Schools want pupils to learn piloting and flight control indoors, on an aircraft that is safe beside people and furniture. We supply class sets to schools and need a palm-sized quadcopter with a live first-person picture. Pupils should see its electronics and be able to reprogram it without taking it apart.

It flies in classrooms and sports halls, dry, at 10 to 30 °C. It will hit walls, catch hair and curtains, and be pressed down by hands. School technicians will change worn motors with ordinary workshop tools.

It must take the one-cell lithium polymer packs in our sets: 3.7 V, 250 mAh, 17 mm wide, 33 mm long with the taped end, and 6.5 to 7.4 mm thick. Handsets use 2.4 GHz; goggles receive 5.8 GHz, where 25 mW is the limit.

The maker is a small electronics firm with board assembly, printers, a laser cutter, and milling and turning machines. Outside suppliers do moulding, sheet metal, casting, rubber, springs, wire work and finishing.

| Need | Target or limit |
|---|---|
| Yearly volume | 1,000 |
| Flying mass with cell | 35 g at most |
| Length and width | 95 x 95 mm at most |
| Height with any antenna | 90 mm at most |
| Lift at full throttle | at least 1.5 times flying weight |
| Hover on one cell | at least 4 minutes |
| Flat wall met in level flight, any heading | propellers do not touch it |
| Press down on the camera's mounting, standing on a table | 20 N, no lasting damage |
| Blocked rotor | switches off within 0.5 s |
| Cell change | by hand, no tools |
| Pull that the fitted cell resists | at least 3 N |
| Control and picture range in a hall | at least 25 m |

The designer's answer:

## What the limits ask of the rotors

At the 35 g limit, 1.5 times the weight is 52.5 g of lift, or 13.1 g a rotor. Four minutes from 250 mAh, using 80% of it, allows 0.25 x 0.8 x 60 / 4 = 3.0 A in all. Those two figures size the drive. The 20 N press sizes the structure.

## Layout inside 95 mm

| Choice | Taken | Alternative, and why it loses |
|---|---|---|
| Propeller guard | Full ducts | Open arms are lighter, but the blades would reach a wall first |
| Rotor size | 31 mm | 40 mm rotors with the same ducts need 90.8 mm, leaving 4.2 mm between lips for a 9 mm deep camera mount. 25 mm rotors need 31/25 = 1.24 times the ideal hover power |
| Motors | Brushed, one switch each | Brushless motors need 24 switches and 12 leads, against 4 and 8 |
| Camera place | Over the centre | 25 mm further forward, its 4.3 g moves the balance 4.3 x 25 / 30 = 3.6 mm |
| Camera load path | Feet on the frame | Feet on the flight board would bend its 0.8 mm laminate with the 20 N and strain its solder joints |
| Battery plug | Two round pins, 9 A | A common 2 A plug is below even the 2.6 A hover current |

The rotors stand 46 mm apart both ways. Each duct is 36.4 mm across its lip, so the aircraft is 46 + 36.4 = 82.4 mm square. The cell lies under the flight board and the camera stands above it. The lens axis is 33 mm up, so the lens looks over the front propeller hubs, which end at 25.5 mm.

## Rotor, motor and current

Each motor is a 6 x 15 mm coreless type of 13,500 rpm a volt, with the propeller pressed straight on its 0.8 mm shaft.

- At full throttle the propeller takes 0.7 mN m at 35,000 rpm and 1.1 A. The voltage agrees: 35,000 / 13,500 + 1.1 A x 1.0 ohm = 3.7 V.
- Lift is estimated at 14 g a rotor, 56 g in all. The ideal power for 14 g through this disc is 1.2 W, against 2.6 W at the shaft, which is plausible.
- Hover takes about 0.55 A a motor. With 0.3 A for the camera and 0.06 A for the electronics, the total is 2.6 A.
- A blocked winding would draw 3.7 A. A shunt for each motor lets the controller hold 1.8 A and switch off after 0.2 s. The supply peak is 4 x 1.8 + 0.3 = 7.5 A.

Like senses sit on the diagonals, so a speed difference between diagonals gives yaw. The blade tips clear the duct by 0.7 mm.

## Carrying a hand's press to the floor

A 20 N press near one edge of the camera pocket, 7.8 mm off centre, puts 20 x (17 + 7.8) / 34 = 14.6 N on the nearer foot of the bridge. That foot stands on a side rib spanning about 14 mm between two ducts. At nearly the full depth of the ducts, 7.75 mm, the 1 mm rib sees about 5 MPa in bending. At the 2.8 mm depth of the low ribs it would see (7.75 / 2.8)² = 7.7 times as much, about 39 MPa, which is over the 30 MPa yield of PP.

From the ribs the load passes through the ducts and their struts to the motor sockets, whose stirrups are the landing feet. Three struts a duct, 1.15 x 2.2 mm, deepen by 1 mm at both ends.

The bridge's legs snap under two pegs on the frame. Small crush ridges under its feet take up the play.

## A cell that slides but stays

The cell enters from the front into a smooth tunnel, 17.4 mm wide at the rear and wider toward the mouth. It rests on two straps and stops against a rib. A foam pad above takes up the thickness range: 18% squeeze on a 6.5 mm cell, 28% on 7 mm and 36% on 7.4 mm. At the rear, straps and ledges stand 7.47 mm apart. The 0.07 mm left over the thickest cell is less than moulding scatter, so the ledges must be raised before tooling. The estimate is 9 N of pressing force and 7 N of hold on a 7 mm cell.

The plug hangs below the front of the board with an 8 mm ribbed grip. It stands 4.7 mm ahead of the cell, so it is pulled first and also limits how far a plugged cell can creep.

## Pieces and processes

| Piece | Count | Material | Process | What it asks of the shape |
|---|---|---|---|---|
| Frame | 1 | PP | Injection moulded | 1° draft, 0.6° on ribs; a side core for the cell's tunnel |
| Propellers | 2 + 2 | PA6 | Injection moulded, one cavity for each sense | Hollow hub; sprue dimple on the dome |
| Camera bridge | 1 | ABS | Printed on its front face | Flat front; layers run along the springing legs |
| Cell pad | 1 | EVA foam | Laser-cut from 10 mm sheet | One constant profile |
| Flight board | 1 | FR4 | Etched, placed, reflowed; four layers | Outline clears the ducts |
| Radio board | 1 | FR4 | The same; two layers | Two unequal pin rows |

Motors, camera with transmitter and antenna, cell, headers, sockets, plugs and two 1.4 x 5 screws are bought.

## Boards that pupils can reach

The flight board uses two opposite corners of the common 25.5 mm square hole pattern. Eight lands at 1.0 mm pitch on its front tongue take a programming clip from above. They carry no cell voltage.

The radio board stands on one row of eight pins and one of six, level at the front, so it fits one way only. Its aerial is a quarter wave: 300 / 2,400 / 4 = 31 mm.

## Wires

Each motor's two 0.6 mm leads leave the open stirrup, pass a 1.5 mm fork under the inner strut, run under the duct and arch onto lands on top of the board. The arch is slack for lifting the board. The camera's pair ends in a keyed plug behind the bridge. No wire crosses a turning joint.

## Assembly and service

1. Push the pad into its cup from below, then press the motors into their collars from above.
2. Solder sockets, headers and radio board to the flight board.
3. Hold this stack 12 mm over its posts in a jig and solder the motor leads from above. Lower it and drive the two screws.
4. Glue the camera into the bridge, snap the bridge on and plug the camera in.
5. Check each motor's sense, press on the propellers, slide in the cell and plug it in.

To change a worn motor, reverse steps 5 to 3, leaving the camera in its bridge, and push the motor up out of its collar. A small screwdriver and a soldering iron are enough, with 12 mm packing in place of the jig.

## Check against the brief

| Target | Verdict |
|---|---|
| 1,000 a year | Met: moulded frame and propellers, about four printed bridges a working day |
| 35 g | To be weighed: 30 g; board copper, components and solder may add about 2 g, which makes 32 g |
| 95 x 95 mm | Met: 82.4 x 82.4 mm |
| 90 mm high | Met: about 78 mm at the antenna's tip |
| Lift 1.5 times weight | To be tested: 56 / 30 = 1.9 calculated, 1.6 at 35 g |
| Hover 4 min | To be tested: 4.6 min on 80% of the cell at 30 g, about 4.3 min at 32 g |
| Wall contact | Met: the lip stands 2.7 mm outside the blade tips |
| 20 N press | To be tested: about 28 MPa estimated at the worst notch, against 30 MPa yield |
| Blocked rotor 0.5 s | To be tested with the firmware: 0.2 s intended |
| Cell change by hand | To be tested on a 7.4 mm cell once the ledges are raised: pull the plug, slide the cell out |
| Cell hold 3 N | To be tested, first on a 6.5 mm cell, where the foam presses least |
| Range 25 m | To be tested in a hall; the picture transmitter is rated 25 mW, right at the limit, so the supplier must show its measured power |

Open points:

- The ducts are open above and below, so fingers and hair can reach the blades. A grille must be added, or the blades shown to be harmless.
- The frame's margin under the press is thin, and PP weakens toward 30 °C. The worst notch must be rounded or thickened before the mould is cut. Under the press a duct wall may move about 0.4 mm of the 0.7 mm tip gap.
- A hard nose-first crash can still shift the cell, because it is held by friction. The tunnel's mouth needs a catch.
- The battery plug is the only hard disconnect. If a motor's switch fails closed, nothing else stops it, so the flight board needs a cut-off in the cell's line.
- The battery socket's shell and key must be checked against the supplier's drawing before boards are ordered.

design.py (build123d, millimetres) builds the pieces and their assembly, and ends with product, the parts list, where each made piece names the folder of its shop programs. Its other words: bodies: what moves as one, the first standing still; joins: how the copies of a body hold; joints: a tree, each at 0 in the pose drawn; after: joints that move first; holds_by: the pair that keeps a setting, or hand, or load; lifted: off the floor for this move; cables: drawn only; order: each copy with the way it comes from, and how far; show: about six seconds of the product at work; comes_out: pulls right out; yearly: how many are made in a year; spec: the ratings, loads, sizes and flows of such a product; drives: what moves each axis; balances: it walks, flies, swims or balances. Part 1 of 2:

FILE: design.py
"""A 65 mm ducted FPV training quadcopter. The lens looks along -y; +x is the aircraft's left."""
import math
from collections import namedtuple

from build123d import *


UP = (Align.CENTER, Align.CENTER, Align.MIN)
DOWN = (Align.CENTER, Align.CENTER, Align.MAX)
DRAFT, RIB_DRAFT = 1, 0.6  # of the mouldings; of their ribs, bores and the faces along a side core
TAPER, RIB_TAPER = math.tan(math.radians(DRAFT)), math.tan(math.radians(RIB_DRAFT))

# Rotors: name, side in x, side in y, sense from above (1 is anticlockwise), angle at which it stands
ARM = 23
ROTORS = [("front left", 1, -1, -1, 15), ("front right", -1, -1, 1, 62), ("rear right", -1, 1, -1, 42), ("rear left", 1, 1, 1, 12)]

# Ducts
WALL = 0.85
DUCT_BORE_R, DUCT_LIP_R = 16.1, 18.2
DUCT_BOTTOM, DUCT_FLARE, DUCT_TOP = 14.2, 19.2, 22.5
LIP_ROUND = 0.55
LIP_Z = DUCT_TOP - LIP_ROUND  # the lip's widest line
STRUTS, STRUT_W, STRUT_H, STRUT_LEAN = 3, 1.15, 2.2, 0.7
GUSSET_H, GUSSET_AT_SOCKET, GUSSET_AT_DUCT = 1, 3, 7  # each strut deepens toward both ends
INNER_STRUT = 240  # in the rear left duct; the other ducts are its mirror images
NUB_R, NUB_H, NUB_SUNK = 1.4, 4, 0.35
FORK_AT, FORK_GAP, FORK_DROP = 7.5, 1.5, 1.5

# Motor sockets
SOCKET_BORE, SOCKET_R = 6.04, 4
# Two upright ribs grip the 6 mm can and spring the collar oval, which closes two drafted ones on it; sizes at foot and top
GRIP_BORE, GUIDE_BORE, GRIP_CREST = (5.8, 5.8), (6, 6.15), (0.65, 0.1)
COLLAR_BOTTOM, COLLAR_TOP, BAND_R = 10.5, 17.6, 4.4
MOTOR_SEAT, SEAT_LEDGE = 3.2, 0.45
STIRRUP_TOP_W, STIRRUP_FOOT_W, FOOT_ROUND = 4.4, 3.6, 2.6
LEAD_IN = 0.3

# Centre of the frame
RIB_T, RIB_BOTTOM, RIB_TOP = 1, DUCT_BOTTOM, 17
BUTTRESS_R = DUCT_LIP_R + 0.25  # where a rib rises to carry a duct's lip
POST_Y = 25.5 / math.sqrt(2)  # the 25.5 mm whoop board pattern, turned 45 degrees
POST_R, PILOT_D, PILOT_DEPTH = 1.6, 1.2, 4.9
SIDE_POST_X, SIDE_POST_R = 17, 1.5
SADDLE_L, SADDLE_TOP = 7, 22.35  # the side ribs are as deep as the ducts, and carry the bridge
CRUSH_Y, CRUSH_W, CRUSH_H = 2.5, 0.8, 0.3  # two ridges on each saddle stand 0.15 into the bridge's foot and press its sill against the peg
PEG_W, PEG_TIP_W, PEG_TIP, PEG_TIP_H = 2.2, 1.8, 20.2, 0.6
PEG_H = PEG_TIP_H + PEG_TIP - SIDE_POST_X - SIDE_POST_R  # its top is a ramp of 45 degrees
CROSS_RIB_Y, GUIDE_RIB_X = 12.8, 3.3
RAIL_X, RAIL_TOP, REST_L = 9.55, 19.2, 3  # two rails under the flight board, each with a rest

# Battery cage: a smooth tunnel for cells 6.5 to 7.4 thick, with ledges above and below the cell's edges
CAGE_HALF_W, CAGE_HALF_L, STRAP_W, STRAP_TOP = 8.7, 10.5, 5.5, 6.4
LEDGE_X, MOUTH_FLOOR, MOUTH_L = 5.6, 5.8, 1.2
WINDOW_HALF_L = CAGE_HALF_L - STRAP_W
STOP_W, STOP_BOTTOM = 7, 8  # the cell's end stop
# A foam pad in a cup of the roof presses the cell onto the straps: 28% squeeze and about 9 N on a 7 mm cell, 18% on 6.5, 36% on 7.4
PAD_W, PAD_L, PAD_H, PAD_TOP = 10, 8.6, 5, 17
PAD_RAMP, PAD_RAMP_H, PAD_HEEL = 28, 1.9, 0.5

# Propeller; its origin is the underside of the hub
PROP_R, BLADES, PROP_Z = 15.5, 4, 18.8
HUB_R, HUB_SKIRT, HUB_H = 3.3, 3, 6.7
HUB_WALL, HUB_ROOM_H, BOSS_R = 0.9, 4.4, 1.3
PROP_BORE, PROP_FLATS, PROP_GRIP = 0.9, 3, 0.75  # three flats in the bore are crushed by the 0.8 mm shaft
BOSS_SUNK = 0.4  # keeps the boss off the motor's nose
GATE_DIMPLE_R, GATE_DIMPLE_DEPTH = 0.85, 0.25  # wide enough for the direct sprue of a two-plate mould
BLADE_EDGE, BLADE_CREST = 0.4, 0.55  # the land on each edge; the thickest line, as a share of the chord
# Blade stations: radius, leading edge (y, z), trailing edge (y, z), thickness
BLADE = [(2, (2.3, 3.5), (-1.4, 0.3), 0.9), (5, (3.5, 3.8), (-1.6, 0.2), 0.9), (8, (3.7, 3.3), (-1.6, 0.2), 0.85),
         (11.5, (3.0, 2.4), (-1.7, 0.4), 0.8), (15.6, (1.6, 1.8), (-1.7, 0.7), 0.75)]

# Coreless motor 6 x 15; its origin is the can's front face
MOTOR_D, MOTOR_L, SHAFT_D, SHAFT_OUT = 6, 15, 0.8, 4.5
MOTOR_Z = MOTOR_SEAT + MOTOR_L
PROP_BORE_DEPTH = MOTOR_Z + SHAFT_OUT - PROP_Z  # the propeller stops on the shaft's tip
CAN_WALL, CAN_END, NOSE_D, NOSE_H = 0.25, 0.5, 2.2, 0.5
TUBE_D, TUBE_L, BUSH_D, BUSH_L, BUSH_PLAY = 1.8, 10.6, 1.4, 1.4, 0.04
MAGNET_D, MAGNET_TOP, MAGNET_L = 4.4, -1.2, 9
WINDING_D, WINDING_BORE, WINDING_TOP, WINDING_HUB = 5.2, 4.7, -1.4, 0.9
COMMUTATOR_D, COMMUTATOR_L = 1.4, 1.8
CAP_L, CAP_SUNK, CAP_FLOOR, CAP_ROOM_D = 2.5, 0.4, 0.9, 4.3
BRUSH_T, BRUSH_H = 0.1, 0.7
HUB_TOP = -TUBE_L - 0.05
COMMUTATOR_TOP = HUB_TOP - WINDING_HUB
CAP_BOTTOM = -MOTOR_L + CAP_SUNK

# Flight board: the left half of its outline, from the front
BOARD_T, BOARD_Z, BOARD_CORNER, SCREW_HOLE = 0.8, 20.2, 0.6, 1.6
BOARD_TOP = BOARD_Z + BOARD_T
BOARD_HALF = [(3.1, -25.1), (4.5, -23.5), (4.5, -20), (3.7, -19), (3.7, -15.4), (12, -6.9), (12, 6.9), (4.5, 14.6), (4.5, 21.7)]
WIRE_HOLE, LAND_T = 0.5, 0.04
MOTOR_PADS, MOTOR_PAD_L, MOTOR_PAD_W = [(9.2, 7.5), (7.7, 9)], 1.8, 1  # plus and minus lands on top, mirrored for each motor
# Lands on the front tongue. The first row is the port, for a clip with 8 sprung pins at 1.0 mm pitch; the others are spare, on no net
PORT_PITCH, PORT_Y, PORT_ROW, PORT_LAND = 1, -20.6, 1.6, 0.7
PORT_XS = [(k - 3.5) * PORT_PITCH for k in range(8)]
PORT_PADS = [(x, PORT_Y) for x in PORT_XS]
SPARE_PADS = [(x, PORT_Y - PORT_ROW) for x in PORT_XS[:2] + PORT_XS[-2:]] + [(x, PORT_Y - 2 * PORT_ROW) for x in PORT_XS[1:-1]]

# Radio board on two headers of 1.27 mm pitch
HEADER_PINS, HEADER_PITCH, HEADER_HOLE, HEADER_PIN = 8, 1.27, 0.65, 0.4
GROUND_PINS = 6  # the ground header is shorter than the bus header and level with it at the front, so the radio board fits one way only
HEADER_W, HEADER_H, HEADER_TAIL = 2.1, 1, 1.1
HEADER_XS = (-10.6, 7.4)  # bus and ground
HEADER_YS = [(k - (HEADER_PINS - 1) / 2) * HEADER_PITCH for k in range(HEADER_PINS)]
GROUND_YS = HEADER_YS[:GROUND_PINS]
RADIO_X0, RADIO_X1, RADIO_W = -11.7, 9.5, 12.6
RADIO_Z = BOARD_TOP + HEADER_H
AERIAL_PAD = (4.6, 4.6)
EDGE_PAD_COUNT, EDGE_PAD_X, EDGE_PAD_Y = 12, -8.7, -5.25
EDGE_PADS = [(EDGE_PAD_X + k * HEADER_PITCH, EDGE_PAD_Y) for k in range(EDGE_PAD_COUNT)]

# Top-entry sockets with two pins, round or square; offset is from the pins to the keyed side, mated the height with the plug in
Socket = namedtuple("Socket", "w d h wall floor pitch pin round hole offset key mated")
JACK = Socket(6.2, 4, 5, 0.5, 0.8, 2, 1, True, 1.2, 2, 1, 7)  # BT2.0, the 9 A plug of stock one-cell flight batteries: 1.0 pins at 2.0 pitch
CAMERA_JACK = Socket(4.25, 3.2, 4.2, 0.4, 1.7, 1.25, 0.3, False, 0.5, 1.15, 1, 5.7)  # Molex PicoBlade 1.25 (53047 and 51021)
JACK_Y, CAMERA_JACK_Y = PORT_Y - PORT_ROW, 12.6
JACK_PINS = [(side * JACK.pitch / 2, JACK_Y) for side in (1, -1)]  # plus and minus
CAMERA_PINS = [(side * CAMERA_JACK.pitch / 2, CAMERA_JACK_Y) for side in (-1, 1)]
PIN_PROUD, PLUG_PLAY, PLUG_EAR = 0.4, 0.05, 0.7
PLUG_GRIP, GRIP_RIBS, GRIP_RIB, GRIP_RIB_H = 8, 3, 0.5, 0.9  # a ribbed pull grip stands below the ducts

# Self-tapping screw 1.4 x 5 with a washer head
SCREW_D, SCREW_L, SCREW_PITCH = 1.4, 5, 0.45
WASHER_D, WASHER_T, HEAD_D, HEAD_H = 3.6, 0.3, 2.5, 1

# Flight cell 701730 with its taped end
CELL_T, CELL_W, CELL_L, CELL_ROUND, CELL_EDGE = 7, 17, 30, 1.4, 0.8
TAPE_T, TAPE_W, TAPE_L = 5, 15, 3
CELL_REAR = POST_Y - RIB_T / 2 - 0.05
CELL_FRONT = CELL_REAR - CELL_L - TAPE_L
CELL_LEAD_D, CELL_LEAD_XS = 1.1, (-4.7, -5.9)  # plus and minus

# Camera bridge
BRIDGE_HALF_W, BRIDGE_DEPTH, BRIDGE_T = 20, 9, 1.5
LEG_BOTTOM, LEG_RAMP, BRIDGE_ROUND = 14.5, 1, 0.6
EAVE_Z, ROOF_SLOPE = 38, 8
FOOT_OUT, FOOT_IN, FOOT_T, FOOT_HEEL = 24.5, 14.8, 1.3, 2
FOOT_RELIEF = 0.3  # the outer flange stays off the ducts, so that a knock goes into the side post
POCKET_HALF_W, POCKET_BOTTOM, POCKET_TOP, POCKET_LIP, POCKET_MOUTH = 9, 25.5, 41, 1.2, 11.2
HAUNCH = 3  # under each roof plate, deepest at the back of the pocket
FLOOR_FRONT = -1.5  # a floor under the camera ties the two halves
SILL_LEAD_L, SILL_LEAD_H = 0.6, 0.4  # the window's sill is flat; a pinch on the legs draws it under the peg over this lead-in
ROOF_BLEND = 0.8  # between roof plate and pocket
PRINT_PLAY = 0.2

# Camera with transmitter; its origin is on the lens axis, at the inside of the bridge's front wall
CAMERA_AT = (0, -BRIDGE_DEPTH / 2 + BRIDGE_T, (POCKET_BOTTOM + POCKET_TOP) / 2)
CAMERA_W, CAMERA_H, CAMERA_PCB = 14.6, 12.7, 0.8
SENSOR_PINS, SENSOR_PIN, SENSOR_PIN_PITCH, SENSOR_PIN_X = 4, 0.5, 1.25, 0.8  # a row of soldered pins along the top of the stack
HOLDER_DEPTH, BARREL_D, BARREL_L = 2.9, 10.2, 2.4
LENS_THREAD, LENS_HEAD_D, LENS_NECK, LENS_FRONT = 7, 8.8, 4.2, 6.7  # M7 lens
GLASS_D, GLASS_SUNK = 4.6, 0.8
VIDEO_X, VIDEO_Y, VIDEO_W = -3.3, 5.4, 6.5
VTX_Y = 8.6
BUTTON_X, BUTTON_W, BUTTON_D, BUTTON_H = 3.6, 4.6, 1.8, 3
ANTENNA_X, ANTENNA_Y = -5.4, 9.8
FERRULE_D, FERRULE_TOP, FERRULE_FOOT = 3.4, 9.7, 4
COAX_D, SLEEVE_D, WHIP_D = 1.1, 4.8, 2.9
SLEEVE_BOTTOM, SLEEVE_L, WHIP_L, SLEEVE_LEAN, WHIP_LEAN = 20.7, 11.3, 13, 4, 9


def turned(points):
    """A solid of revolution about z, from points (r, z)."""
    with BuildPart() as body:
        with BuildSketch(Plane.XZ):
            Polygon(*points, align=None)
        revolve(axis=Axis.Z)
    return body.part


def four(shape):
    """A shape of the rear left quarter and its three mirror images."""
    pair = [shape, shape.mirror(Plane.YZ)]
    return pair + [one.mirror(Plane.XZ) for one in pair]


def rib(start, end, bottom, top, parting=RIB_TOP):
    """An upright rib from start to end, drafted away from the parting."""
    run = Vector(*end) - Vector(*start)
    slope = RIB_TAPER * (1 if bottom < parting else -1)
    half = [(RIB_T / 2 + (z - parting) * slope, z) for z in (bottom, top)]
    with BuildPart() as body:
        with BuildSketch(Plane(start, x_dir=Vector(0, 0, 1).cross(run), z_dir=run)):
            Polygon(*half, *[(-w, z) for w, z in half[::-1]], align=None)
        extrude(amount=run.length)
    return body.part


def duct_room():
    """The air inside a duct, taken to the middle of its wall."""
    r = DUCT_BORE_R + WALL / 2
    return turned([(0, DUCT_BOTTOM), (r, DUCT_BOTTOM), (r, DUCT_FLARE), (r + 0.4, DUCT_FLARE + 1.6), (DUCT_LIP_R - LIP_ROUND, LIP_Z),
                   (DUCT_LIP_R - LIP_ROUND, DUCT_TOP + 1), (0, DUCT_TOP + 1)])


def under_lip():
    """What lies under a duct's lip, down to the top of the ribs."""
    return turned([(0, RIB_TOP - 1), (BUTTRESS_R, RIB_TOP - 1), (BUTTRESS_R, RIB_TOP), (DUCT_LIP_R, LIP_Z), (0, LIP_Z)])


def socket_rib(bore, mouth):
    """A rib in the motor's seat: its flanks are drafted and its top leads the can in."""
    with BuildPart() as grip:
        for z, inner, crest in ((MOTOR_SEAT - 1, bore[0] / 2, GRIP_CREST[0]), (COLLAR_TOP - 1, bore[1] / 2, GRIP_CREST[1]), (COLLAR_TOP - LEAD_IN, mouth + 0.05, GRIP_CREST[1])):
            with BuildSketch(Plane.XY.offset(z)):
                Polygon((inner, -crest / 2), (inner + 0.4, -crest / 2 - 0.4), (inner + 0.4, crest / 2 + 0.4), (inner, crest / 2), align=None)
        loft(ruled=True)
    return grip.part


def socket_room():
    """The motor's drafted bore with its ribs, the ledge that it stands on and the room for its leads."""
    r = SOCKET_BORE / 2
    mouth = r + (COLLAR_TOP - MOTOR_SEAT) * RIB_TAPER
    with BuildPart() as room:
        with BuildSketch(Plane.XZ) as section:
            Polygon((0, WALL), (r - SEAT_LEDGE, WALL), (r - SEAT_LEDGE, MOTOR_SEAT), (r, MOTOR_SEAT), (mouth, COLLAR_TOP - LEAD_IN),
                    (mouth + LEAD_IN, COLLAR_TOP), (0, COLLAR_TOP), align=None)
            fillet(section.vertices().group_by(Axis.Y)[0].sort_by(Axis.X)[-1], FOOT_ROUND - WALL)
        revolve(axis=Axis.Z)
        with BuildPart(mode=Mode.SUBTRACT):
            for bore, angle in ((GUIDE_BORE, 0), (GRIP_BORE, 90)):
                with PolarLocations(0, 2, angle):
                    add(socket_rib(bore, mouth))
    return room.part


def motor_socket():
    """A collar on a U-shaped stirrup, which is also the landing foot; open along x."""
    with BuildPart() as socket:
        with BuildSketch(Plane.XZ) as section:
            Polygon((0, 0), (SOCKET_R - DUCT_BOTTOM * TAPER, 0), (SOCKET_R, DUCT_BOTTOM), (BAND_R, DUCT_BOTTOM),
                    (BAND_R - (COLLAR_TOP - DUCT_BOTTOM) * TAPER, COLLAR_TOP), (0, COLLAR_TOP), align=None)
            fillet(section.vertices().group_by(Axis.Y)[0].sort_by(Axis.X)[-1], FOOT_ROUND)
            fillet(section.vertices().group_by(Axis.Y)[-1].sort_by(Axis.X)[-1], LIP_ROUND)
        revolve(axis=Axis.Z)
        with BuildSketch(Plane.XZ):
            Polygon((STIRRUP_FOOT_W / 2, -1), (MOTOR_D, -1), (MOTOR_D, COLLAR_BOTTOM), (STIRRUP_TOP_W / 2, COLLAR_BOTTOM), align=None)
            mirror(about=Plane.YZ)
        extrude(amount=MOTOR_D, both=True, mode=Mode.SUBTRACT)
    return socket.part


def duct_unit():
    """The rear left duct with its struts and motor socket, about its own axis."""
    with BuildPart() as strut:
        with BuildSketch(Plane.YZ.offset(SOCKET_R - WALL)):
            low, high = -(STRUT_W + STRUT_LEAN) / 2, (STRUT_W + STRUT_LEAN) / 2
            Polygon((low, DUCT_BOTTOM), (low + STRUT_W, DUCT_BOTTOM), (high, DUCT_BOTTOM + STRUT_H), (high - STRUT_W, DUCT_BOTTOM + STRUT_H), align=None)
        extrude(amount=DUCT_BORE_R)
        with BuildSketch(Plane.XZ.offset(-high)):
            top = DUCT_BOTTOM + STRUT_H
            Polygon((SOCKET_R - WALL, top), (BAND_R + GUSSET_AT_SOCKET, top), (SOCKET_R, top + GUSSET_H), (SOCKET_R - WALL, top + GUSSET_H), align=None)
            Polygon((DUCT_BORE_R - GUSSET_AT_DUCT, top), (DUCT_LIP_R, top), (DUCT_LIP_R, top + GUSSET_H), (DUCT_BORE_R - NUB_R, top + GUSSET_H), align=None)
        extrude(amount=STRUT_W)
        with Locations((DUCT_BORE_R + NUB_SUNK, 0, DUCT_BOTTOM)):  # a nub spreads the strut's load into the wall
            nub = Cone(NUB_R, NUB_R - 0.2, NUB_H, align=UP, mode=Mode.PRIVATE)
        add(nub.fillet(NUB_R - 0.4, nub.edges().group_by(Axis.Z)[-1]))
        add(duct_room(), mode=Mode.INTERSECT)
    with BuildPart() as fork:  # holds the motor's leads under the inner strut
        with BuildSketch(Plane.YZ.offset(FORK_AT)):
            half, tip, shoulder = FORK_GAP / 2 + WALL, DUCT_BOTTOM - FORK_DROP, DUCT_BOTTOM + WALL / 2
            Polygon((-half, tip), (half, tip), (half, shoulder), (high, DUCT_BOTTOM + STRUT_H), (high - STRUT_W, DUCT_BOTTOM + STRUT_H), (-half, shoulder), align=None)
            with Locations((0, tip)):
                Rectangle(FORK_GAP, FORK_DROP, align=(Align.CENTER, Align.MIN), mode=Mode.SUBTRACT)
        extrude(amount=RIB_T)
    with BuildPart() as unit:
        with BuildSketch(Plane.XZ):
            with BuildLine():
                throat = DUCT_BORE_R + (DUCT_FLARE - DUCT_BOTTOM) * TAPER
                Polyline((throat, DUCT_FLARE), (DUCT_BORE_R, DUCT_BOTTOM), (DUCT_BORE_R + WALL, DUCT_BOTTOM), (throat + WALL, DUCT_FLARE))
                TangentArc((throat + WALL, DUCT_FLARE), (DUCT_LIP_R, LIP_Z), tangent=(TAPER, 1))
                RadiusArc((DUCT_LIP_R, LIP_Z), (DUCT_LIP_R - LIP_ROUND, DUCT_TOP), -LIP_ROUND)
                TangentArc((throat, DUCT_FLARE), (DUCT_LIP_R - LIP_ROUND, DUCT_TOP), tangent=(TAPER, 1))
            make_face()
        revolve(axis=Axis.Z)
        with PolarLocations(0, STRUTS):
            add(strut.part)
        with PolarLocations(0, 1, INNER_STRUT):
            add(motor_socket())
            add(fork.part)
            add(socket_room(), mode=Mode.SUBTRACT)
    return unit.part


def tapered(half_w, half_l, bottom, top):
    """A block about the z axis that narrows upward."""
    with BuildPart() as block:
        with BuildSketch(Plane.XY.offset(bottom)):
            Rectangle(2 * half_w, 2 * half_l)
        extrude(amount=top - bottom, taper=DRAFT)
    return block.part


def cage_span():
    """The length of the battery cage, drafted toward its floor."""
    half = [(CAGE_HALF_L + (z - RIB_TOP) * TAPER, z) for z in (0, DUCT_TOP)]
    with BuildPart() as span:
        with BuildSketch(Plane.YZ):
            Polygon(*half, *[(-y, z) for y, z in half[::-1]], align=None)
        extrude(amount=ARM, both=True)
    return span.part


def cage_floor(y):
    """The height of the straps' tops, which fall toward the mouth by their draft."""
    return STRAP_TOP + y * RIB_TAPER


def cell_tunnel(front=-POST_Y):
    """The cell's way through the cage: it opens toward its mouth, where floor and walls have a lead-in."""
    rear, mouth, throat = CAGE_HALF_L, -CAGE_HALF_L, MOUTH_L - CAGE_HALF_L
    wide = CAGE_HALF_W + (rear - throat) * RIB_TAPER
    half = [(CAGE_HALF_W, rear), (wide, throat), (wide + LEAD_IN, mouth), (wide + LEAD_IN, front)]
    with BuildPart() as tunnel:
        with BuildSketch(Plane.YZ):
            Polygon((front, MOUTH_FLOOR), (mouth, MOUTH_FLOOR), (throat, cage_floor(throat)), (rear, cage_floor(rear)),
                    (rear, RIB_BOTTOM - (rear - mouth) * RIB_TAPER), (mouth, RIB_BOTTOM), (front, RIB_BOTTOM), align=None)
        extrude(amount=ARM, both=True)
        with BuildSketch():
            Polygon(*half[::-1], *[(-x, y) for x, y in half], align=None)
        extrude(amount=RIB_TOP, mode=Mode.INTERSECT)
    return tunnel.part


def cage_window():
    """The opening between the straps, up to the rim of the pad's cup."""
    half = [(WINDOW_HALF_L + (RIB_BOTTOM - z) * TAPER, z) for z in (0, RIB_BOTTOM)]
    with BuildPart() as window:
        with BuildSketch(Plane.YZ):
            Polygon(*half, *[(-y, z) for y, z in half[::-1]], align=None)
        extrude(amount=LEDGE_X, both=True)
    return window.part


def pad_room():
    """The inside of the cup, about 0.25 a side smaller than the pad."""
    return tapered(LEDGE_X - WALL, WINDOW_HALF_L - WALL, RIB_BOTTOM, PAD_TOP)


def battery_cage():
    """Two side walls with their ledges, two straps under the cell, and the pad's cup over it."""
    floor, ledge = STRAP_TOP - RIB_T, RIB_BOTTOM + WALL
    outside = [(RAIL_X + RIB_T / 2 - (RIB_TOP - z) * RIB_TAPER, z) for z in (floor, RIB_TOP)]
    inside = [(RAIL_X - RIB_T / 2 - (RIB_TOP - z) * RIB_TAPER, z) for z in (RIB_TOP, ledge)] + [(LEDGE_X, ledge), (LEDGE_X, STRAP_TOP + RIB_T)]
    with BuildPart() as cage:
        with BuildSketch(Plane.XZ) as section:
            Polygon(*outside, *inside, *[(-x, z) for x, z in (outside + inside)[::-1]], align=None)
            fillet(section.vertices().group_by(Axis.Y)[0], WALL)
        extrude(amount=CAGE_HALF_L, both=True)
        add(cage_span(), mode=Mode.INTERSECT)
        add(cell_tunnel(), mode=Mode.SUBTRACT)
        add(cage_window(), mode=Mode.SUBTRACT)
        add(tapered(LEDGE_X - WALL + RIB_T, WINDOW_HALF_L, RIB_BOTTOM, PAD_TOP + RIB_T))
        add(rib((-RAIL_X, 0), (RAIL_X, 0), ledge, RIB_TOP, parting=ledge))
        add(pad_room(), mode=Mode.SUBTRACT)
    return cage.part


def post(radius, top):
    """A screw post that is widest at the top of the ribs."""
    return turned([(0, RIB_BOTTOM), (radius - (RIB_TOP - RIB_BOTTOM) * TAPER, RIB_BOTTOM), (radius, RIB_TOP), (radius - (top - RIB_TOP) * TAPER, top), (0, top)])


def pilot(top):
    """The hole that cores a post, with a lead-in; in the board's posts a self-tapping screw cuts its thread in it."""
    r = PILOT_D / 2
    return turned([(0, top - PILOT_DEPTH), (r - PILOT_DEPTH * TAPER, top - PILOT_DEPTH), (r, top - LEAD_IN), (r + LEAD_IN / 2, top), (0, top)])


POSTS = [((0, side * POST_Y), POST_R, BOARD_Z) for side in (-1, 1)] + [((side * SIDE_POST_X, 0), SIDE_POST_R, SADDLE_TOP) for side in (-1, 1)]
DUCT_CENTRES = [(sx * ARM, sy * ARM) for _, sx, sy, _, _ in ROTORS]


def make_frame():
    with BuildPart() as web:  # the ribs between the ducts
        for side in (-1, 1):
            add(rib((-ARM / 2, side * POST_Y), (ARM / 2, side * POST_Y), RIB_BOTTOM, LIP_Z))
            add(rib((-ARM / 2, side * CROSS_RIB_Y), (ARM / 2, side * CROSS_RIB_Y), RIB_BOTTOM, LIP_Z))
            add(rib((side * SIDE_POST_X, -ARM / 2), (side * SIDE_POST_X, ARM / 2), RIB_BOTTOM, LIP_Z))
            add(rib((side * RAIL_X, -CROSS_RIB_Y), (side * RAIL_X, CROSS_RIB_Y), RIB_BOTTOM, LIP_Z))
            add(rib((side * RAIL_X, 0), (side * SIDE_POST_X, 0), RIB_BOTTOM, LIP_Z))
        with BuildPart(mode=Mode.SUBTRACT):  # they stay high only where they carry a lip
            with Locations((0, 0, RIB_TOP)):
                Box(2 * ARM, 2 * ARM, DUCT_TOP, align=UP)
            with Locations(*DUCT_CENTRES):
                add(under_lip(), mode=Mode.SUBTRACT)
        for side in (-1, 1):
            add(rib((side * SIDE_POST_X, -ARM / 2), (side * SIDE_POST_X, ARM / 2), RIB_TOP, LIP_Z))
            add(rib((side * SIDE_POST_X, -SADDLE_L / 2), (side * SIDE_POST_X, SADDLE_L / 2), RIB_TOP, SADDLE_TOP))
            add(rib((side * RAIL_X, -CROSS_RIB_Y), (side * RAIL_X, CROSS_RIB_Y), RIB_TOP, RAIL_TOP))
            add(rib((-ARM / 2, side * POST_Y), (ARM / 2, side * POST_Y), RIB_TOP, RAIL_TOP))
        with Locations(*DUCT_CENTRES):
            add(duct_room(), mode=Mode.SUBTRACT)
    with BuildPart() as catch:  # the bridge's leg rides down the peg's ramp and snaps under its flat underside
        face = SIDE_POST_X + SIDE_POST_R
        with BuildSketch(Plane.XZ):
            Polygon((SIDE_POST_X, RIB_TOP), (PEG_TIP, RIB_TOP), (PEG_TIP, RIB_TOP + PEG_TIP_H), (face, RIB_TOP + PEG_H), (SIDE_POST_X, RIB_TOP + PEG_H), align=None)
        extrude(amount=PEG_W, both=True)
        with BuildSketch(Plane.XY.offset(RIB_TOP)):  # its flanks centre the leg
            half = [(SIDE_POST_X, PEG_W / 2), (face, PEG_W / 2), (PEG_TIP, PEG_TIP_W / 2)]
            Polygon(*[(x, -y) for x, y in half], *half[::-1], align=None)
        extrude(amount=PEG_H, mode=Mode.INTERSECT)
        with BuildSketch(Plane.YZ.offset(SIDE_POST_X)):
            with Locations(*[(side * CRUSH_Y, SADDLE_TOP) for side in (-1, 1)]):
                Polygon((-CRUSH_W / 2, 0), (CRUSH_W / 2, 0), (0, CRUSH_H), align=None)
        extrude(amount=CRUSH_W / 2, both=True)
        mirror(about=Plane.YZ)
    with BuildPart() as frame:
        add(web.part)
        add(four(duct_unit().moved(Location((ARM, ARM)))))
        add(battery_cage())
        add(rib((-STOP_W / 2, POST_Y), (STOP_W / 2, POST_Y), STOP_BOTTOM, RIB_TOP))
        for side in (-1, 1):
            add(rib((side * GUIDE_RIB_X, -POST_Y), (side * GUIDE_RIB_X, -CAGE_HALF_L), RIB_BOTTOM, RIB_TOP))  # leads the cell to the ledges
            add(rib((side * RAIL_X, -REST_L / 2), (side * RAIL_X, REST_L / 2), RIB_TOP, BOARD_Z))
        add(catch.part)
        for place, radius, top in POSTS:
            with Locations(place):
                add(post(radius, top))
                add(pilot(top), mode=Mode.SUBTRACT)
    return frame.part


def propeller():
    """The anticlockwise propeller: four flat-bottomed, twisted blades on a hollow domed hub."""
    with BuildPart() as blade:
        for radius, lead, trail, thickness in BLADE:
            lead, trail, edge = Vector(lead), Vector(trail), Vector(0, BLADE_EDGE)
            crest = trail + (lead - trail) * BLADE_CREST + Vector(0, thickness / (lead - trail).normalized().X)
            with BuildSketch(Plane.YZ.offset(radius)):
                with BuildLine():
                    Polyline(trail + edge, trail, lead, lead + edge)
                    Spline(lead + edge, crest, trail + edge)
                make_face()
        loft()
        Cylinder(PROP_R, HUB_H, align=UP, mode=Mode.INTERSECT)
    with BuildPart() as bore:
        with BuildSketch():
            Circle(PROP_BORE / 2)
            RegularPolygon(PROP_GRIP / 2, PROP_FLATS, major_radius=False, mode=Mode.INTERSECT)
        extrude(amount=PROP_BORE_DEPTH)
        Cylinder(BOSS_R + LEAD_IN, BOSS_SUNK, align=UP)
        with Locations((0, 0, BOSS_SUNK)):
            Cone(PROP_GRIP / 2 + LEAD_IN, PROP_GRIP / 2 - 0.05, LEAD_IN, align=UP)
    with BuildPart() as prop:
        with BuildSketch(Plane.XZ):
            with Locations((0, HUB_SKIRT)):
                Ellipse(HUB_R, HUB_H - HUB_SKIRT)
            Rectangle(HUB_R, HUB_SKIRT, align=Align.MIN)
            Rectangle(HUB_R + 1, HUB_H + 1, align=Align.MIN, mode=Mode.INTERSECT)
        revolve(axis=Axis.Z)
        with PolarLocations(0, BLADES):
            add(blade.part)
        room_r, lean = HUB_R - HUB_WALL, HUB_ROOM_H * TAPER
        add(turned([(BOSS_R, 0), (room_r, 0), (room_r - lean, HUB_ROOM_H - LEAD_IN), (room_r - lean - LEAD_IN, HUB_ROOM_H), (BOSS_R + lean, HUB_ROOM_H)]), mode=Mode.SUBTRACT)
        add(bore.part, mode=Mode.SUBTRACT)
        with Locations((0, 0, HUB_H - GATE_DIMPLE_DEPTH)):  # the sprue is clipped in this dimple
            Cone(GATE_DIMPLE_R, GATE_DIMPLE_R + 1, 1, align=UP, mode=Mode.SUBTRACT)
    return prop.part


def make_propeller_ccw():
    return propeller()


def make_propeller_cw():
    with BuildPart() as prop:
        add(propeller())
        mirror(about=Plane.XZ, mode=Mode.REPLACE)
    return prop.part


def make_camera_bridge():
    front, back = -BRIDGE_DEPTH / 2, BRIDGE_DEPTH / 2
    leg_in = BRIDGE_HALF_W - BRIDGE_T
    room_w, room_h = CAMERA_W + 2 * PRINT_PLAY, POCKET_TOP - POCKET_BOTTOM - 2 * POCKET_LIP
    roof = lambda x: EAVE_Z + (BRIDGE_HALF_W - x) * math.tan(math.radians(ROOF_SLOPE))
    with BuildPart() as bridge:
        with BuildSketch(Plane.XZ) as arch:  # roof plate and leg
            Polygon((POCKET_HALF_W, roof(POCKET_HALF_W)), (POCKET_HALF_W, roof(POCKET_HALF_W) - BRIDGE_T), (leg_in, roof(leg_in) - BRIDGE_T), (leg_in, LEG_BOTTOM + LEG_RAMP),
                    (leg_in + LEG_RAMP * 0.6, LEG_BOTTOM), (BRIDGE_HALF_W, LEG_BOTTOM), (BRIDGE_HALF_W, EAVE_Z), align=None)
            fillet([v for v in arch.vertices() if v.X > POCKET_HALF_W + 1 and v.Y > DUCT_TOP], BRIDGE_ROUND)
        extrude(amount=back, both=True)
        with BuildSketch(Plane.XY.offset(DUCT_TOP)):  # the foot stands on the side post and its saddle
            Polygon((FOOT_OUT, front), (FOOT_OUT, back + FOOT_HEEL), (BRIDGE_HALF_W + 1, back + FOOT_HEEL), (BRIDGE_HALF_W, back), (leg_in, back),
                    (FOOT_IN, back - BRIDGE_T), (FOOT_IN, front + leg_in - FOOT_IN), (leg_in, front), align=None)
        extrude(amount=FOOT_T)
        with Locations((BRIDGE_HALF_W, 0, DUCT_TOP)):
            Box(FOOT_OUT, 2 * BRIDGE_DEPTH, FOOT_RELIEF, align=(Align.MIN, Align.CENTER, Align.MIN), mode=Mode.SUBTRACT)
        for y, depth in ((front, 0), (back, HAUNCH)):
            with BuildSketch(Plane.XZ.offset(-y)):
                root, end = POCKET_HALF_W, leg_in - BRIDGE_ROUND
                Polygon((root, roof(root) - BRIDGE_T / 2), (root, roof(root) - BRIDGE_T - depth), (end, roof(end) - BRIDGE_T), (end, roof(end) - BRIDGE_T / 2), align=None)
        loft(ruled=True)
        with BuildSketch(Plane.XZ):  # window for the peg
            lintel = RIB_TOP + PEG_H + PRINT_PLAY
            Polygon((leg_in, RIB_TOP - SILL_LEAD_H), (leg_in + SILL_LEAD_L, RIB_TOP), (BRIDGE_HALF_W, RIB_TOP), (BRIDGE_HALF_W, lintel), (leg_in, lintel), align=None)
        extrude(amount=PEG_W / 2, both=True, mode=Mode.SUBTRACT)
        mirror(about=Plane.YZ)
        with BuildSketch(Plane.XZ) as pocket:
            with Locations((0, CAMERA_AT[2])):
                RectangleRounded(2 * POCKET_HALF_W, POCKET_TOP - POCKET_BOTTOM, BRIDGE_ROUND)
        extrude(amount=back, both=True)
        fillet([e for e in bridge.edges().filter_by(Axis.Y) if abs(abs(e.center().X) - POCKET_HALF_W) + abs(e.center().Z - roof(POCKET_HALF_W)) < 0.01], ROOF_BLEND)
        with BuildSketch(Plane.XZ.offset(-CAMERA_AT[1])):  # the camera's room, open at the back and between the lips
            with Locations((0, CAMERA_AT[2])):
                Rectangle(room_w, room_h)
                Rectangle(POCKET_MOUTH, 2 * POCKET_TOP)
        extrude(amount=-BRIDGE_DEPTH, mode=Mode.SUBTRACT)
        for y, wider in ((back - LEAD_IN, 0), (back, 2 * LEAD_IN)):  # lead-in for the camera
            with BuildSketch(Plane.XZ.offset(-y)):
                with Locations((0, CAMERA_AT[2])):
                    Rectangle(room_w + wider, room_h + wider)
        loft(mode=Mode.SUBTRACT)
        with BuildSketch(Plane.XZ):  # the arch for the lens
            with Locations((0, CAMERA_AT[2])):
                Circle(POCKET_MOUTH / 2)
                Rectangle(POCKET_MOUTH, POCKET_TOP - POCKET_BOTTOM, align=(Align.CENTER, Align.MAX))
        extrude(amount=BRIDGE_DEPTH, mode=Mode.SUBTRACT)
        with Locations((0, FLOOR_FRONT, POCKET_BOTTOM)):
            Box(POCKET_MOUTH, back - LEAD_IN - FLOOR_FRONT, POCKET_LIP, align=(Align.CENTER, Align.MIN, Align.MIN))
    return bridge.part


def make_cell_pad():
    """A slice of foam with a ramp for the cell's nose, as cut: x runs aft, y up from the face that presses, z across."""
    ramp = PAD_RAMP_H / math.tan(math.radians(PAD_RAMP))
    with BuildPart() as pad:
        with BuildSketch():
            Polygon((0, PAD_RAMP_H), (ramp, 0), (PAD_L - PAD_HEEL, 0), (PAD_L, PAD_HEEL), (PAD_L, PAD_H), (0, PAD_H), align=None)
        extrude(amount=PAD_W)
    return pad.part


HEADER_HOLES = [(x, y) for x, row in zip(HEADER_XS, (HEADER_YS, GROUND_YS)) for y in row]
MOTOR_LANDS = [[(sx * x, sy * y) for x, y in MOTOR_PADS] for _, sx, sy, _, _ in ROTORS]


def flight_board_outline():
    with BuildSketch() as outline:
        Polygon(*BOARD_HALF, *[(-x, y) for x, y in BOARD_HALF[::-1]], align=None)
        fillet(outline.vertices(), BOARD_CORNER)
    return outline.sketch


def make_flight_board():
    with BuildPart() as board:
        extrude(flight_board_outline(), BOARD_T)
        for diameter, places in ((SCREW_HOLE, [(0, -POST_Y), (0, POST_Y)]), (HEADER_HOLE, HEADER_HOLES), (JACK.hole, JACK_PINS), (CAMERA_JACK.hole, CAMERA_PINS)):
            with Locations(*places):
                Hole(diameter / 2)
        with BuildSketch(Plane.XY.offset(BOARD_T)):  # bare copper lands
            with Locations(*PORT_PADS, *SPARE_PADS):
                Circle(PORT_LAND / 2)
            with Locations(*[place for pair in MOTOR_LANDS for place in pair]):
                Rectangle(MOTOR_PAD_L, MOTOR_PAD_W)
        extrude(amount=LAND_T)
    return board.part


def radio_board_outline():
    with BuildSketch() as outline:
        with Locations(((RADIO_X0 + RADIO_X1) / 2, 0)):
            RectangleRounded(RADIO_X1 - RADIO_X0, RADIO_W, BOARD_CORNER)
    return outline.sketch


def make_radio_board():
    with BuildPart() as board:
        extrude(radio_board_outline(), BOARD_T)
        for diameter, places in ((HEADER_HOLE, HEADER_HOLES), (WIRE_HOLE, [AERIAL_PAD, *EDGE_PADS])):
            with Locations(*places):
                Hole(diameter / 2)
    return board.part


def pin_row(row):
    with BuildPart() as pins:
        with Locations(*[(0, y, HEADER_H / 2) for y in row]):
            Box(HEADER_PIN, HEADER_PIN, HEADER_H + 2 * HEADER_TAIL)
    return pins.part


def spacer_bar(row):
    with BuildPart() as bar:
        with Locations((0, (row[0] + row[-1]) / 2)):
            Box(HEADER_W, len(row) * HEADER_PITCH, HEADER_H, align=UP)
        add(pin_row(row), mode=Mode.SUBTRACT)
    return bar.part


def make_header_pins():
    return pin_row(HEADER_YS)


def make_header_bar():
    return spacer_bar(HEADER_YS)


def make_ground_header_pins():
    return pin_row(GROUND_YS)


def make_ground_header_bar():
    return spacer_bar(GROUND_YS)


def pin_pair(size, across):
    """The section of a socket's two pins."""
    with BuildSketch() as pair:
        with GridLocations(size.pitch, 0, 2, 1):
            if size.round:
                Circle(across / 2)
            else:
                Rectangle(across, across)
    return pair.sketch


def socket_pins(size):
    """A socket hangs from the board's face at z = 0, with its pins about the origin and its keyed side toward +y."""
    with BuildPart() as pins:
        extrude(pin_pair(size, size.pin), BOARD_T + PIN_PROUD)
        extrude(pin_pair(size, size.pin), size.wall - size.h)
    return pins.part


def socket_housing(size):
    with BuildPart() as housing:
        with Locations((0, size.offset - size.d / 2)):
            Box(size.w, size.d, size.h, align=DOWN)
            with Locations((0, 0, -size.floor)):
                Box(size.w - 2 * size.wall, size.d - 2 * size.wall, size.h, align=DOWN, mode=Mode.SUBTRACT)
                with Locations((0, size.d / 2)):  # keyway
                    Box(size.key, size.d, size.h, align=DOWN, mode=Mode.SUBTRACT)
        add(socket_pins(size), mode=Mode.SUBTRACT)
    return housing.part


def keyed_plug(size):
    """A plug in its socket's coordinates, with ears for the fingernails at its wire end."""
    room = 2 * (size.wall + PLUG_PLAY)
    with BuildPart() as plug:
        with Locations((0, size.offset - size.d / 2, -size.floor)):
            Box(size.w - room, size.d - room, size.mated - size.floor, align=DOWN)
            chamfer(plug.edges().group_by(Axis.Z)[-1], 0.2)
            with Locations((0, size.d / 2 - size.wall, -PLUG_EAR)):
                Box(size.key - 2 * PLUG_PLAY, 2 * size.wall, size.mated - size.floor - PLUG_EAR, align=DOWN)
            with Locations((0, 0, size.floor - size.mated)):
                Box(size.w, size.d - room, PLUG_EAR, align=UP)
        extrude(pin_pair(size, size.pin - 0.02), -size.h, mode=Mode.SUBTRACT)  # the contacts spring shut on the pins
    return plug.part


def make_socket_pins():
    return socket_pins(JACK)


def make_socket_housing():
    return socket_housing(JACK)


def make_battery_plug():
    """The grip is moulded over the plug's ears and the ends of its leads."""
    top = -JACK.h - LEAD_IN
    with BuildPart() as plug:
        add(keyed_plug(JACK))
        with BuildSketch(Plane.XY.offset(top)):
            with Locations((0, JACK.offset - JACK.d / 2)):
                RectangleRounded(JACK.w, JACK.d, GRIP_RIB)
        extrude(amount=-PLUG_GRIP)
        with BuildSketch(*[Plane.XY.offset(top - PLUG_GRIP + k * PLUG_GRIP / GRIP_RIBS) for k in range(GRIP_RIBS)]):
            with Locations((0, JACK.offset - JACK.d / 2)):
                RectangleRounded(JACK.w + 2 * GRIP_RIB, JACK.d, GRIP_RIB)
        extrude(amount=GRIP_RIB_H)
    return plug.part


def make_camera_socket_pins():
    return socket_pins(CAMERA_JACK)


def make_camera_socket():
    return socket_housing(CAMERA_JACK)


def make_camera_plug():
    return keyed_plug(CAMERA_JACK)


def make_screw():
    with BuildPart() as screw:
        add(turned([(0, -SCREW_L), (SCREW_D / 4, -SCREW_L), (SCREW_D / 2, -SCREW_L + SCREW_PITCH), (SCREW_D / 2, 0), (WASHER_D / 2, 0),
                    (WASHER_D / 2, WASHER_T), (HEAD_D / 2, WASHER_T), (HEAD_D / 2, HEAD_H), (0, HEAD_H)]))
        fillet(screw.edges().group_by(Axis.Z)[-1], 0.5)
        with BuildSketch(Plane.XY.offset(HEAD_H)):  # cross recess
            Rectangle(1.6, 0.35)
            Rectangle(0.35, 1.6)
        extrude(amount=-0.7, mode=Mode.SUBTRACT)
    return screw.part


def ring(outside, inside, top, length):
    """A plain ring of the motor, hanging from the height top."""
    return turned([(inside / 2, top - length), (outside / 2, top - length), (outside / 2, top), (inside / 2, top)])


def make_motor_can():
    with BuildPart() as can:
        Cylinder(MOTOR_D / 2, MOTOR_L, align=DOWN)
        fillet(can.edges().group_by(Axis.Z)[-1], 0.4)
        with Locations((0, 0, -CAN_END)):
            Cylinder(MOTOR_D / 2 - CAN_WALL, MOTOR_L, align=DOWN, mode=Mode.SUBTRACT)
        Cylinder(NOSE_D / 2, NOSE_H, align=UP)
        add(ring(TUBE_D, BUSH_D, 0, TUBE_L))  # the bearing tube
        Hole(BUSH_D / 2)
    return can.part


def make_motor_magnet():
    return ring(MAGNET_D, TUBE_D, MAGNET_TOP, MAGNET_L)


def make_motor_bush():
    return ring(BUSH_D, SHAFT_D + BUSH_PLAY, 0, BUSH_L)


def make_motor_end_cap():
    with BuildPart() as cap:
        with Locations((0, 0, CAP_BOTTOM)):
            Cylinder(MOTOR_D / 2 - CAN_WALL, CAP_L, align=UP)
        with Locations((0, 0, CAP_BOTTOM + CAP_FLOOR)):
            Cylinder(CAP_ROOM_D / 2, CAP_L, align=UP, mode=Mode.SUBTRACT)
            Cylinder(SHAFT_D / 2 + BUSH_PLAY, CAP_FLOOR / 2, align=DOWN, mode=Mode.SUBTRACT)  # takes the shaft's rear end
    return cap.part


def make_motor_brush():
    with BuildPart() as brush:
        with Locations((COMMUTATOR_D / 2, -COMMUTATOR_D / 2, COMMUTATOR_TOP - COMMUTATOR_L + 0.2)):
            Box(BRUSH_T, CAP_ROOM_D, BRUSH_H, align=Align.MIN)
        Cylinder(CAP_ROOM_D / 2, MOTOR_L, align=DOWN, mode=Mode.INTERSECT)
    return brush.part


def make_motor_shaft():
    with BuildPart() as shaft:
        with Locations((0, 0, SHAFT_OUT)):
            Cylinder(SHAFT_D / 2, SHAFT_OUT - CAP_BOTTOM - CAP_FLOOR / 2 - 0.05, align=DOWN)
        chamfer(shaft.edges().filter_by(GeomType.CIRCLE), 0.1)
    return shaft.part


def make_motor_winding():
    return turned([(SHAFT_D / 2, COMMUTATOR_TOP), (WINDING_D / 2, COMMUTATOR_TOP), (WINDING_D / 2, WINDING_TOP), (WINDING_BORE / 2, WINDING_TOP),
                   (WINDING_BORE / 2, HUB_TOP), (SHAFT_D / 2, HUB_TOP)])


def make_motor_commutator():
    with BuildPart() as commutator:
        add(ring(COMMUTATOR_D, SHAFT_D, COMMUTATOR_TOP, COMMUTATOR_L))
        with Locations((0, 0, COMMUTATOR_TOP)):
            with PolarLocations(COMMUTATOR_D / 2, 5, 18):  # five segments
                Box(0.2, 0.08, COMMUTATOR_L, align=DOWN, mode=Mode.SUBTRACT)
    return commutator.part


def make_battery_pouch():
    with BuildPart() as pouch:
        with BuildSketch(Plane.XZ):
            RectangleRounded(CELL_W, CELL_T, CELL_ROUND, align=(Align.CENTER, Align.MIN))
        extrude(amount=CELL_L)
        fillet(pouch.faces().filter_by(Axis.Y).edges(), CELL_EDGE)
    return pouch.part


def make_battery_end():
    """Tabs and protection board under tape."""
    with BuildPart() as end:
        with BuildSketch(Plane.XZ.offset(CELL_L)):
            with Locations((0, CELL_T / 2)):
                RectangleRounded(TAPE_W, TAPE_T, CELL_ROUND)
        extrude(amount=TAPE_L)
        fillet(end.faces().sort_by(Axis.Y)[0].edges(), CELL_EDGE)
    return end.part


def camera_layer(y, thickness, width=CAMERA_W, height=CAMERA_H, x=0, z=0):
    """A flat block of the camera's stack, from y backward."""
    with BuildPart() as layer:
        with BuildSketch(Plane.XZ.offset(-y)):
            with Locations((x, z)):
                RectangleRounded(width, height, 0.3)
        extrude(amount=-thickness)
    return layer.part


def along_lens(points):
    """A solid of revolution about the lens axis, from points (r, distance forward)."""
    with BuildPart() as body:
        add(turned(points), rotation=(90, 0, 0))
    return body.part


def make_camera_holder():
    with BuildPart() as holder:
        add(camera_layer(0, HOLDER_DEPTH, height=CAMERA_H - 1))
        add(along_lens([(0, 0), (BARREL_D / 2, 0), (BARREL_D / 2, BARREL_L - 0.3), (BARREL_D / 2 - 0.3, BARREL_L), (0, BARREL_L)]))
        add(along_lens([(0, -HOLDER_DEPTH), (LENS_THREAD / 2, -HOLDER_DEPTH), (LENS_THREAD / 2, BARREL_L), (0, BARREL_L)]), mode=Mode.SUBTRACT)
    return holder.part


def make_camera_lens():
    r, head, glass = LENS_THREAD / 2, LENS_HEAD_D / 2, GLASS_D / 2
    return along_lens([(0, -1), (r, -1), (r, LENS_NECK - 0.6), (head, LENS_NECK), (head, LENS_FRONT - 0.3), (head - 0.3, LENS_FRONT),
                       (head - 0.9, LENS_FRONT), (head - 1.1, LENS_FRONT - 0.4), (glass, LENS_FRONT - GLASS_SUNK), (0, LENS_FRONT - GLASS_SUNK)])

def make_camera_glass():
    with BuildPart() as glass:
        with BuildSketch():
            with BuildLine():
                foot, crown = GLASS_SUNK - LENS_FRONT, -LENS_FRONT
                Polyline((GLASS_D / 2, foot), (0, foot), (0, crown))
                TangentArc((0, crown), (GLASS_D / 2, foot), tangent=(1, 0))
            make_face()
        revolve(axis=Axis.Y)
    return glass.part


def make_camera_boards():
    """Sensor board, the narrow video board behind it, and transmitter board."""
    with BuildPart() as boards:
        add(camera_layer(HOLDER_DEPTH, CAMERA_PCB))
        add(camera_layer(VIDEO_Y, CAMERA_PCB, width=VIDEO_W, x=VIDEO_X))
        add(camera_layer(VTX_Y, CAMERA_PCB))
        with Locations((SENSOR_PIN_X, HOLDER_DEPTH, (CAMERA_H - 1) / 2)):
            with GridLocations(SENSOR_PIN_PITCH, 0, SENSOR_PINS, 1):
                Box(SENSOR_PIN, 2 * CAMERA_PCB, SENSOR_PIN, align=(Align.CENTER, Align.MAX, Align.MIN))
    return boards.part


def make_camera_chips():
    """The chips and the connector that fill the stack."""
    with BuildPart() as chips:
        add(camera_layer(HOLDER_DEPTH + CAMERA_PCB, VTX_Y - HOLDER_DEPTH - CAMERA_PCB, CAMERA_W - 1, CAMERA_H - 2))
        add(camera_layer(VIDEO_Y + CAMERA_PCB, VTX_Y - VIDEO_Y - CAMERA_PCB, BUTTON_W + 1, CAMERA_H - 0.4, x=BUTTON_X))
        add(make_camera_boards(), mode=Mode.SUBTRACT)
    return chips.part


def make_camera_button():
    """The band and channel button on the transmitter's top edge."""
    with BuildPart() as button:
        add(camera_layer(VTX_Y + CAMERA_PCB, BUTTON_D, BUTTON_W, BUTTON_H, x=BUTTON_X, z=CAMERA_H / 2 - BUTTON_H / 3))
        with Locations((BUTTON_X, VTX_Y + CAMERA_PCB + BUTTON_D / 2, CAMERA_H / 2 + BUTTON_H / 6)):
            Box(BUTTON_W / 2, BUTTON_D / 2, BUTTON_H / 6, align=UP)
    return button.part


def make_antenna_ferrule():
    with BuildPart() as ferrule:
        add(camera_layer(VTX_Y + CAMERA_PCB, FERRULE_D / 2, FERRULE_D, FERRULE_FOOT, x=ANTENNA_X, z=CAMERA_H / 2 - FERRULE_FOOT / 5))
        with Locations((ANTENNA_X, ANTENNA_Y, CAMERA_H / 2)):
            Cone(FERRULE_D / 2, FERRULE_D / 3, FERRULE_TOP - CAMERA_H / 2, align=UP)
    return ferrule.part


def make_antenna():
    """Sleeve dipole under heat-shrink, on a coaxial stem."""
    stem = Location((ANTENNA_X, ANTENNA_Y, FERRULE_TOP))
    sleeve = Location((ANTENNA_X, ANTENNA_Y, SLEEVE_BOTTOM), (0, SLEEVE_LEAN, 0))
    whip = sleeve * Location((0, 0, SLEEVE_L - 1), (0, WHIP_LEAN - SLEEVE_LEAN, 0))
    r = SLEEVE_D / 2
    with BuildPart() as antenna:
        with Locations(stem):
            Cylinder(COAX_D / 2, SLEEVE_BOTTOM - FERRULE_TOP + 1, align=UP)
        with Locations(sleeve):
            add(turned([(0, 0), (r - 0.5, 0), (r, 0.6), (r, SLEEVE_L - 0.5), (r - 0.4, SLEEVE_L), (WHIP_D / 2 - 0.3, SLEEVE_L + 1), (0, SLEEVE_L + 1)]))
        with Locations(whip):  # the heat-shrink stays open at its tip
            add(turned([(0, 0), (WHIP_D / 2, 0), (WHIP_D / 2, WHIP_L + 1), (WHIP_D / 2 - 0.4, WHIP_L + 1), (WHIP_D / 2 - 0.4, WHIP_L - 1), (0, WHIP_L - 1)]))
    return antenna.part


def at_rotor(k, z, turn=0):
    return Location((*DUCT_CENTRES[k], z), (0, 0, turn))


if __name__ == "__main__":
    can, magnet, bush, end_cap, brush = make_motor_can(), make_motor_magnet(), make_motor_bush(), make_motor_end_cap(), make_motor_brush()
    shaft, winding, commutator = make_motor_shaft(), make_motor_winding(), make_motor_commutator()
    prop_cw, prop_ccw, screw = make_propeller_cw(), make_propeller_ccw(), make_screw()
    motors = [at_rotor(k, MOTOR_Z) for k in range(4)]
    props = [at_rotor(k, PROP_Z, ROTORS[k][4]) for k in range(4)]
    bus_header, ground_header = [Location((x, 0, BOARD_TOP)) for x in HEADER_XS]
    jack, cell, camera = Location((0, JACK_Y, BOARD_Z)), Location((0, CELL_REAR, cage_floor(CELL_REAR)), (RIB_DRAFT, 0, 0)), Location(CAMERA_AT)
    camera_jack = Location((0, CAMERA_JACK_Y, BOARD_TOP), (0, 180, 0))
    assembly = Compound(children=[
        Location() * make_frame(),  # Frame-1
        Location(Plane((-PAD_W / 2, -PAD_L / 2, PAD_TOP - PAD_H), x_dir=(0, 1, 0), z_dir=(1, 0, 0))) * make_cell_pad(),  # Cell pad-1
        *[place * can for place in motors],  # Motor can
        *[place * magnet for place in motors],  # Motor magnet
        *[place * Location((0, 0, z)) * bush for place in motors for z in (NOSE_H, BUSH_L - TUBE_L)],  # Motor bush
        *[place * end_cap for place in motors],  # Motor end cap
        *[place * Location((0, 0, 0), (0, 0, turn)) * brush for place in motors for turn in (0, 180)],  # Motor brush
        *[place * shaft for place in motors],  # Motor shaft
        *[place * winding for place in motors],  # Motor winding
        *[place * commutator for place in motors],  # Motor commutator
        *[place * prop_cw for place in props[0::2]],  # Propeller CW
        *[place * prop_ccw for place in props[1::2]],  # Propeller CCW
        Location((0, 0, BOARD_Z)) * make_flight_board(),  # Flight board-1
        bus_header * make_header_bar(),  # Header bar-1
        bus_header * make_header_pins(),  # Header pins-1
        ground_header * make_ground_header_bar(),  # Ground header bar-1
        ground_header * make_ground_header_pins(),  # Ground header pins-1
        Location((0, 0, RADIO_Z)) * make_radio_board(),  # Radio board-1
        jack * make_socket_housing(),  # Socket housing-1
        jack * make_socket_pins(),  # Socket pins-1
        camera_jack * make_camera_socket(),  # Camera socket-1
        camera_jack * make_camera_socket_pins(),  # Camera socket pins-1
        *[Location((0, y, BOARD_TOP)) * screw for y in (-POST_Y, POST_Y)],  # Screw
        Location() * make_camera_bridge(),  # Camera bridge-1
        camera * make_camera_holder(),  # Camera holder-1
        camera * make_camera_lens(),  # Camera lens-1
        camera * make_camera_glass(),  # Camera glass-1
        camera * make_camera_boards(),  # Camera boards-1
        camera * make_camera_chips(),  # Camera chips-1
        camera * make_camera_button(),  # Camera button-1
        camera * make_antenna_ferrule(),  # Antenna ferrule-1
        camera * make_antenna(),  # Antenna-1
        camera_jack * make_camera_plug(),  # Camera plug-1
        cell * make_battery_pouch(),  # Battery pouch-1
        cell * make_battery_end(),  # Battery end-1
        jack * make_battery_plug(),  # Battery plug-1
    ])


MOTOR_LEAD_D, LEAD_BEND, LEAD_DIP = 0.6, 2.3, 1.95
LEAD_RISE = (13.7, 1.7)  # where the motor leads come up beside the board
LEAD_ARCH = BOARD_TOP + 3.9  # the minus lead crosses over the plus lead; the arch is the slack that lets the board be lifted
CAMERA_PLUG_TOP, PLUG_BOTTOM = BOARD_TOP + CAMERA_JACK.mated, BOARD_Z - JACK.h - LEAD_IN - PLUG_GRIP
VTX_BACK, VTX_PADS_Z = CAMERA_AT[1] + VTX_Y + CAMERA_PCB, CAMERA_AT[2] + 3  # the transmitter's supply pads, under its button


def lead(d, colour, *way, start="airframe", end="airframe"):
    """An insulated wire through points, each with its heading. Its first half moves with the body start, its second with end."""
    return {"d": d, "finish": colour + " plastic", "through": [[start if k < len(way) / 2 else end, list(point), list(heading)] for k, (point, heading) in enumerate(way)]}


def motor_leads(k):
    """From the end cap out of the stirrup, up to the fork, under the duct, over the board's edge and down onto their lands."""
    _, sx, sy, sense, _ = ROTORS[k]
    out, up = Vector(1, 0).rotate(Axis.Z, INNER_STRUT), Vector(0, 0, 1)
    cap, run = MOTOR_Z + CAP_BOTTOM, DUCT_BOTTOM - FORK_DROP / 2
    flip = lambda v: (sx * v.X, sy * v.Y, v.Z)
    leads = []
    for side, pad, colour in zip((1, -1), MOTOR_PADS, ("#d8455f", "#2f7fd0") if sense < 0 else ("white", "black")):
        axis = Vector(ARM, ARM) + up.cross(out) * side * FORK_GAP / 4
        rise, pad = Vector(LEAD_RISE) + Vector(side * FORK_GAP / 4, 0), Vector(pad)
        way = [(axis + up * cap, -up), (axis + out * LEAD_BEND + up * (cap - LEAD_DIP), out), (axis + out * 2 * LEAD_BEND + up * cap, up),
               (axis + out * 2 * LEAD_BEND + up * (run - LEAD_BEND), up), (axis + out * 3 * LEAD_BEND + up * run, out), (axis + out * (DUCT_BORE_R + WALL) + up * run, out),
               (rise + up * RIB_TOP, up), (rise + up * BOARD_TOP, up), (Vector(rise.X - 0.4, pad.Y - LEAD_BEND - 1, LEAD_ARCH - side * MOTOR_LEAD_D), Vector(-0.2, 1)),
               (pad + up * (BOARD_TOP + MOTOR_LEAD_D / 2), Vector(-1, 0.2, -0.7))]
        leads.append(lead(MOTOR_LEAD_D, colour, *[(flip(point), flip(heading)) for point, heading in way]))
    return leads


def cell_leads():
    """From a corner of the cell's end in a loop under the duct, clear of the fingers, and up into the grip."""
    leads = []
    for start, (x, y), out, colour in zip(CELL_LEAD_XS, JACK_PINS, (0, CELL_LEAD_D + 0.1), ("red", "black")):
        leads.append(lead(CELL_LEAD_D, colour, ((start, CELL_FRONT, STRAP_TOP + CELL_T / 2), (-0.5, -1, 0)), ((-9.5 - out, -19.3 + out / 2, 8), (-0.7, -0.3, -0.7)),
                          ((-9.5 - out, -21.5, 3 + out / 3), (0.7, -0.4, -0.6)), ((x - 3.6, y, 1.3 + out), (1, 0, 0)), ((x, y, PLUG_BOTTOM), (0, 0, 1)), start="cell", end="plug"))
    return leads


MOTOR = "0615 brushed coreless drone motor, 13500 rpm a volt, 3.7 V 4 W, shaft 0.8"
CAMERA = "all-in-one FPV camera 600 TVL with 5.8 GHz 25 mW transmitter and dipole, 3 to 5 V 1.1 W"
CELL = "lithium polymer flight cell 701730, 3.7 V, 250 mAh, 30C, with protection board and leads"
HEADER, GROUND_HEADER = [f"board-to-board pin header 1x{pins}, 1.27 mm pitch, 1 mm spacer" for pins in (HEADER_PINS, GROUND_PINS)]
SOCKET = "BT2.0 battery socket, 2 round pins 1.0 mm, top entry, 9 A continuous, 15 A in bursts"
CAMERA_SOCKET = "PicoBlade 1.25 socket 53047, 2 pins, top entry, 1 A"
PROPS = ["Propeller CW-1", "Propeller CCW-1", "Propeller CW-2", "Propeller CCW-2"]
NAMES = [name for name, *_ in ROTORS]
ROTOR_PARTS = [[f"Motor {part}-{k + 1}" for part in ("shaft", "winding", "commutator")] for k in range(4)]
STATOR_PARTS = [[f"Motor {part}-{k + 1}" for part in ("can", "magnet", "end cap")] + [f"Motor {part}-{2 * k + n}" for part in ("bush", "brush") for n in (1, 2)] for k in range(4)]
CAMERA_PARTS = [f"Camera {part}-1" for part in ("holder", "lens", "glass", "boards", "chips", "button")] + ["Antenna ferrule-1", "Antenna-1"]
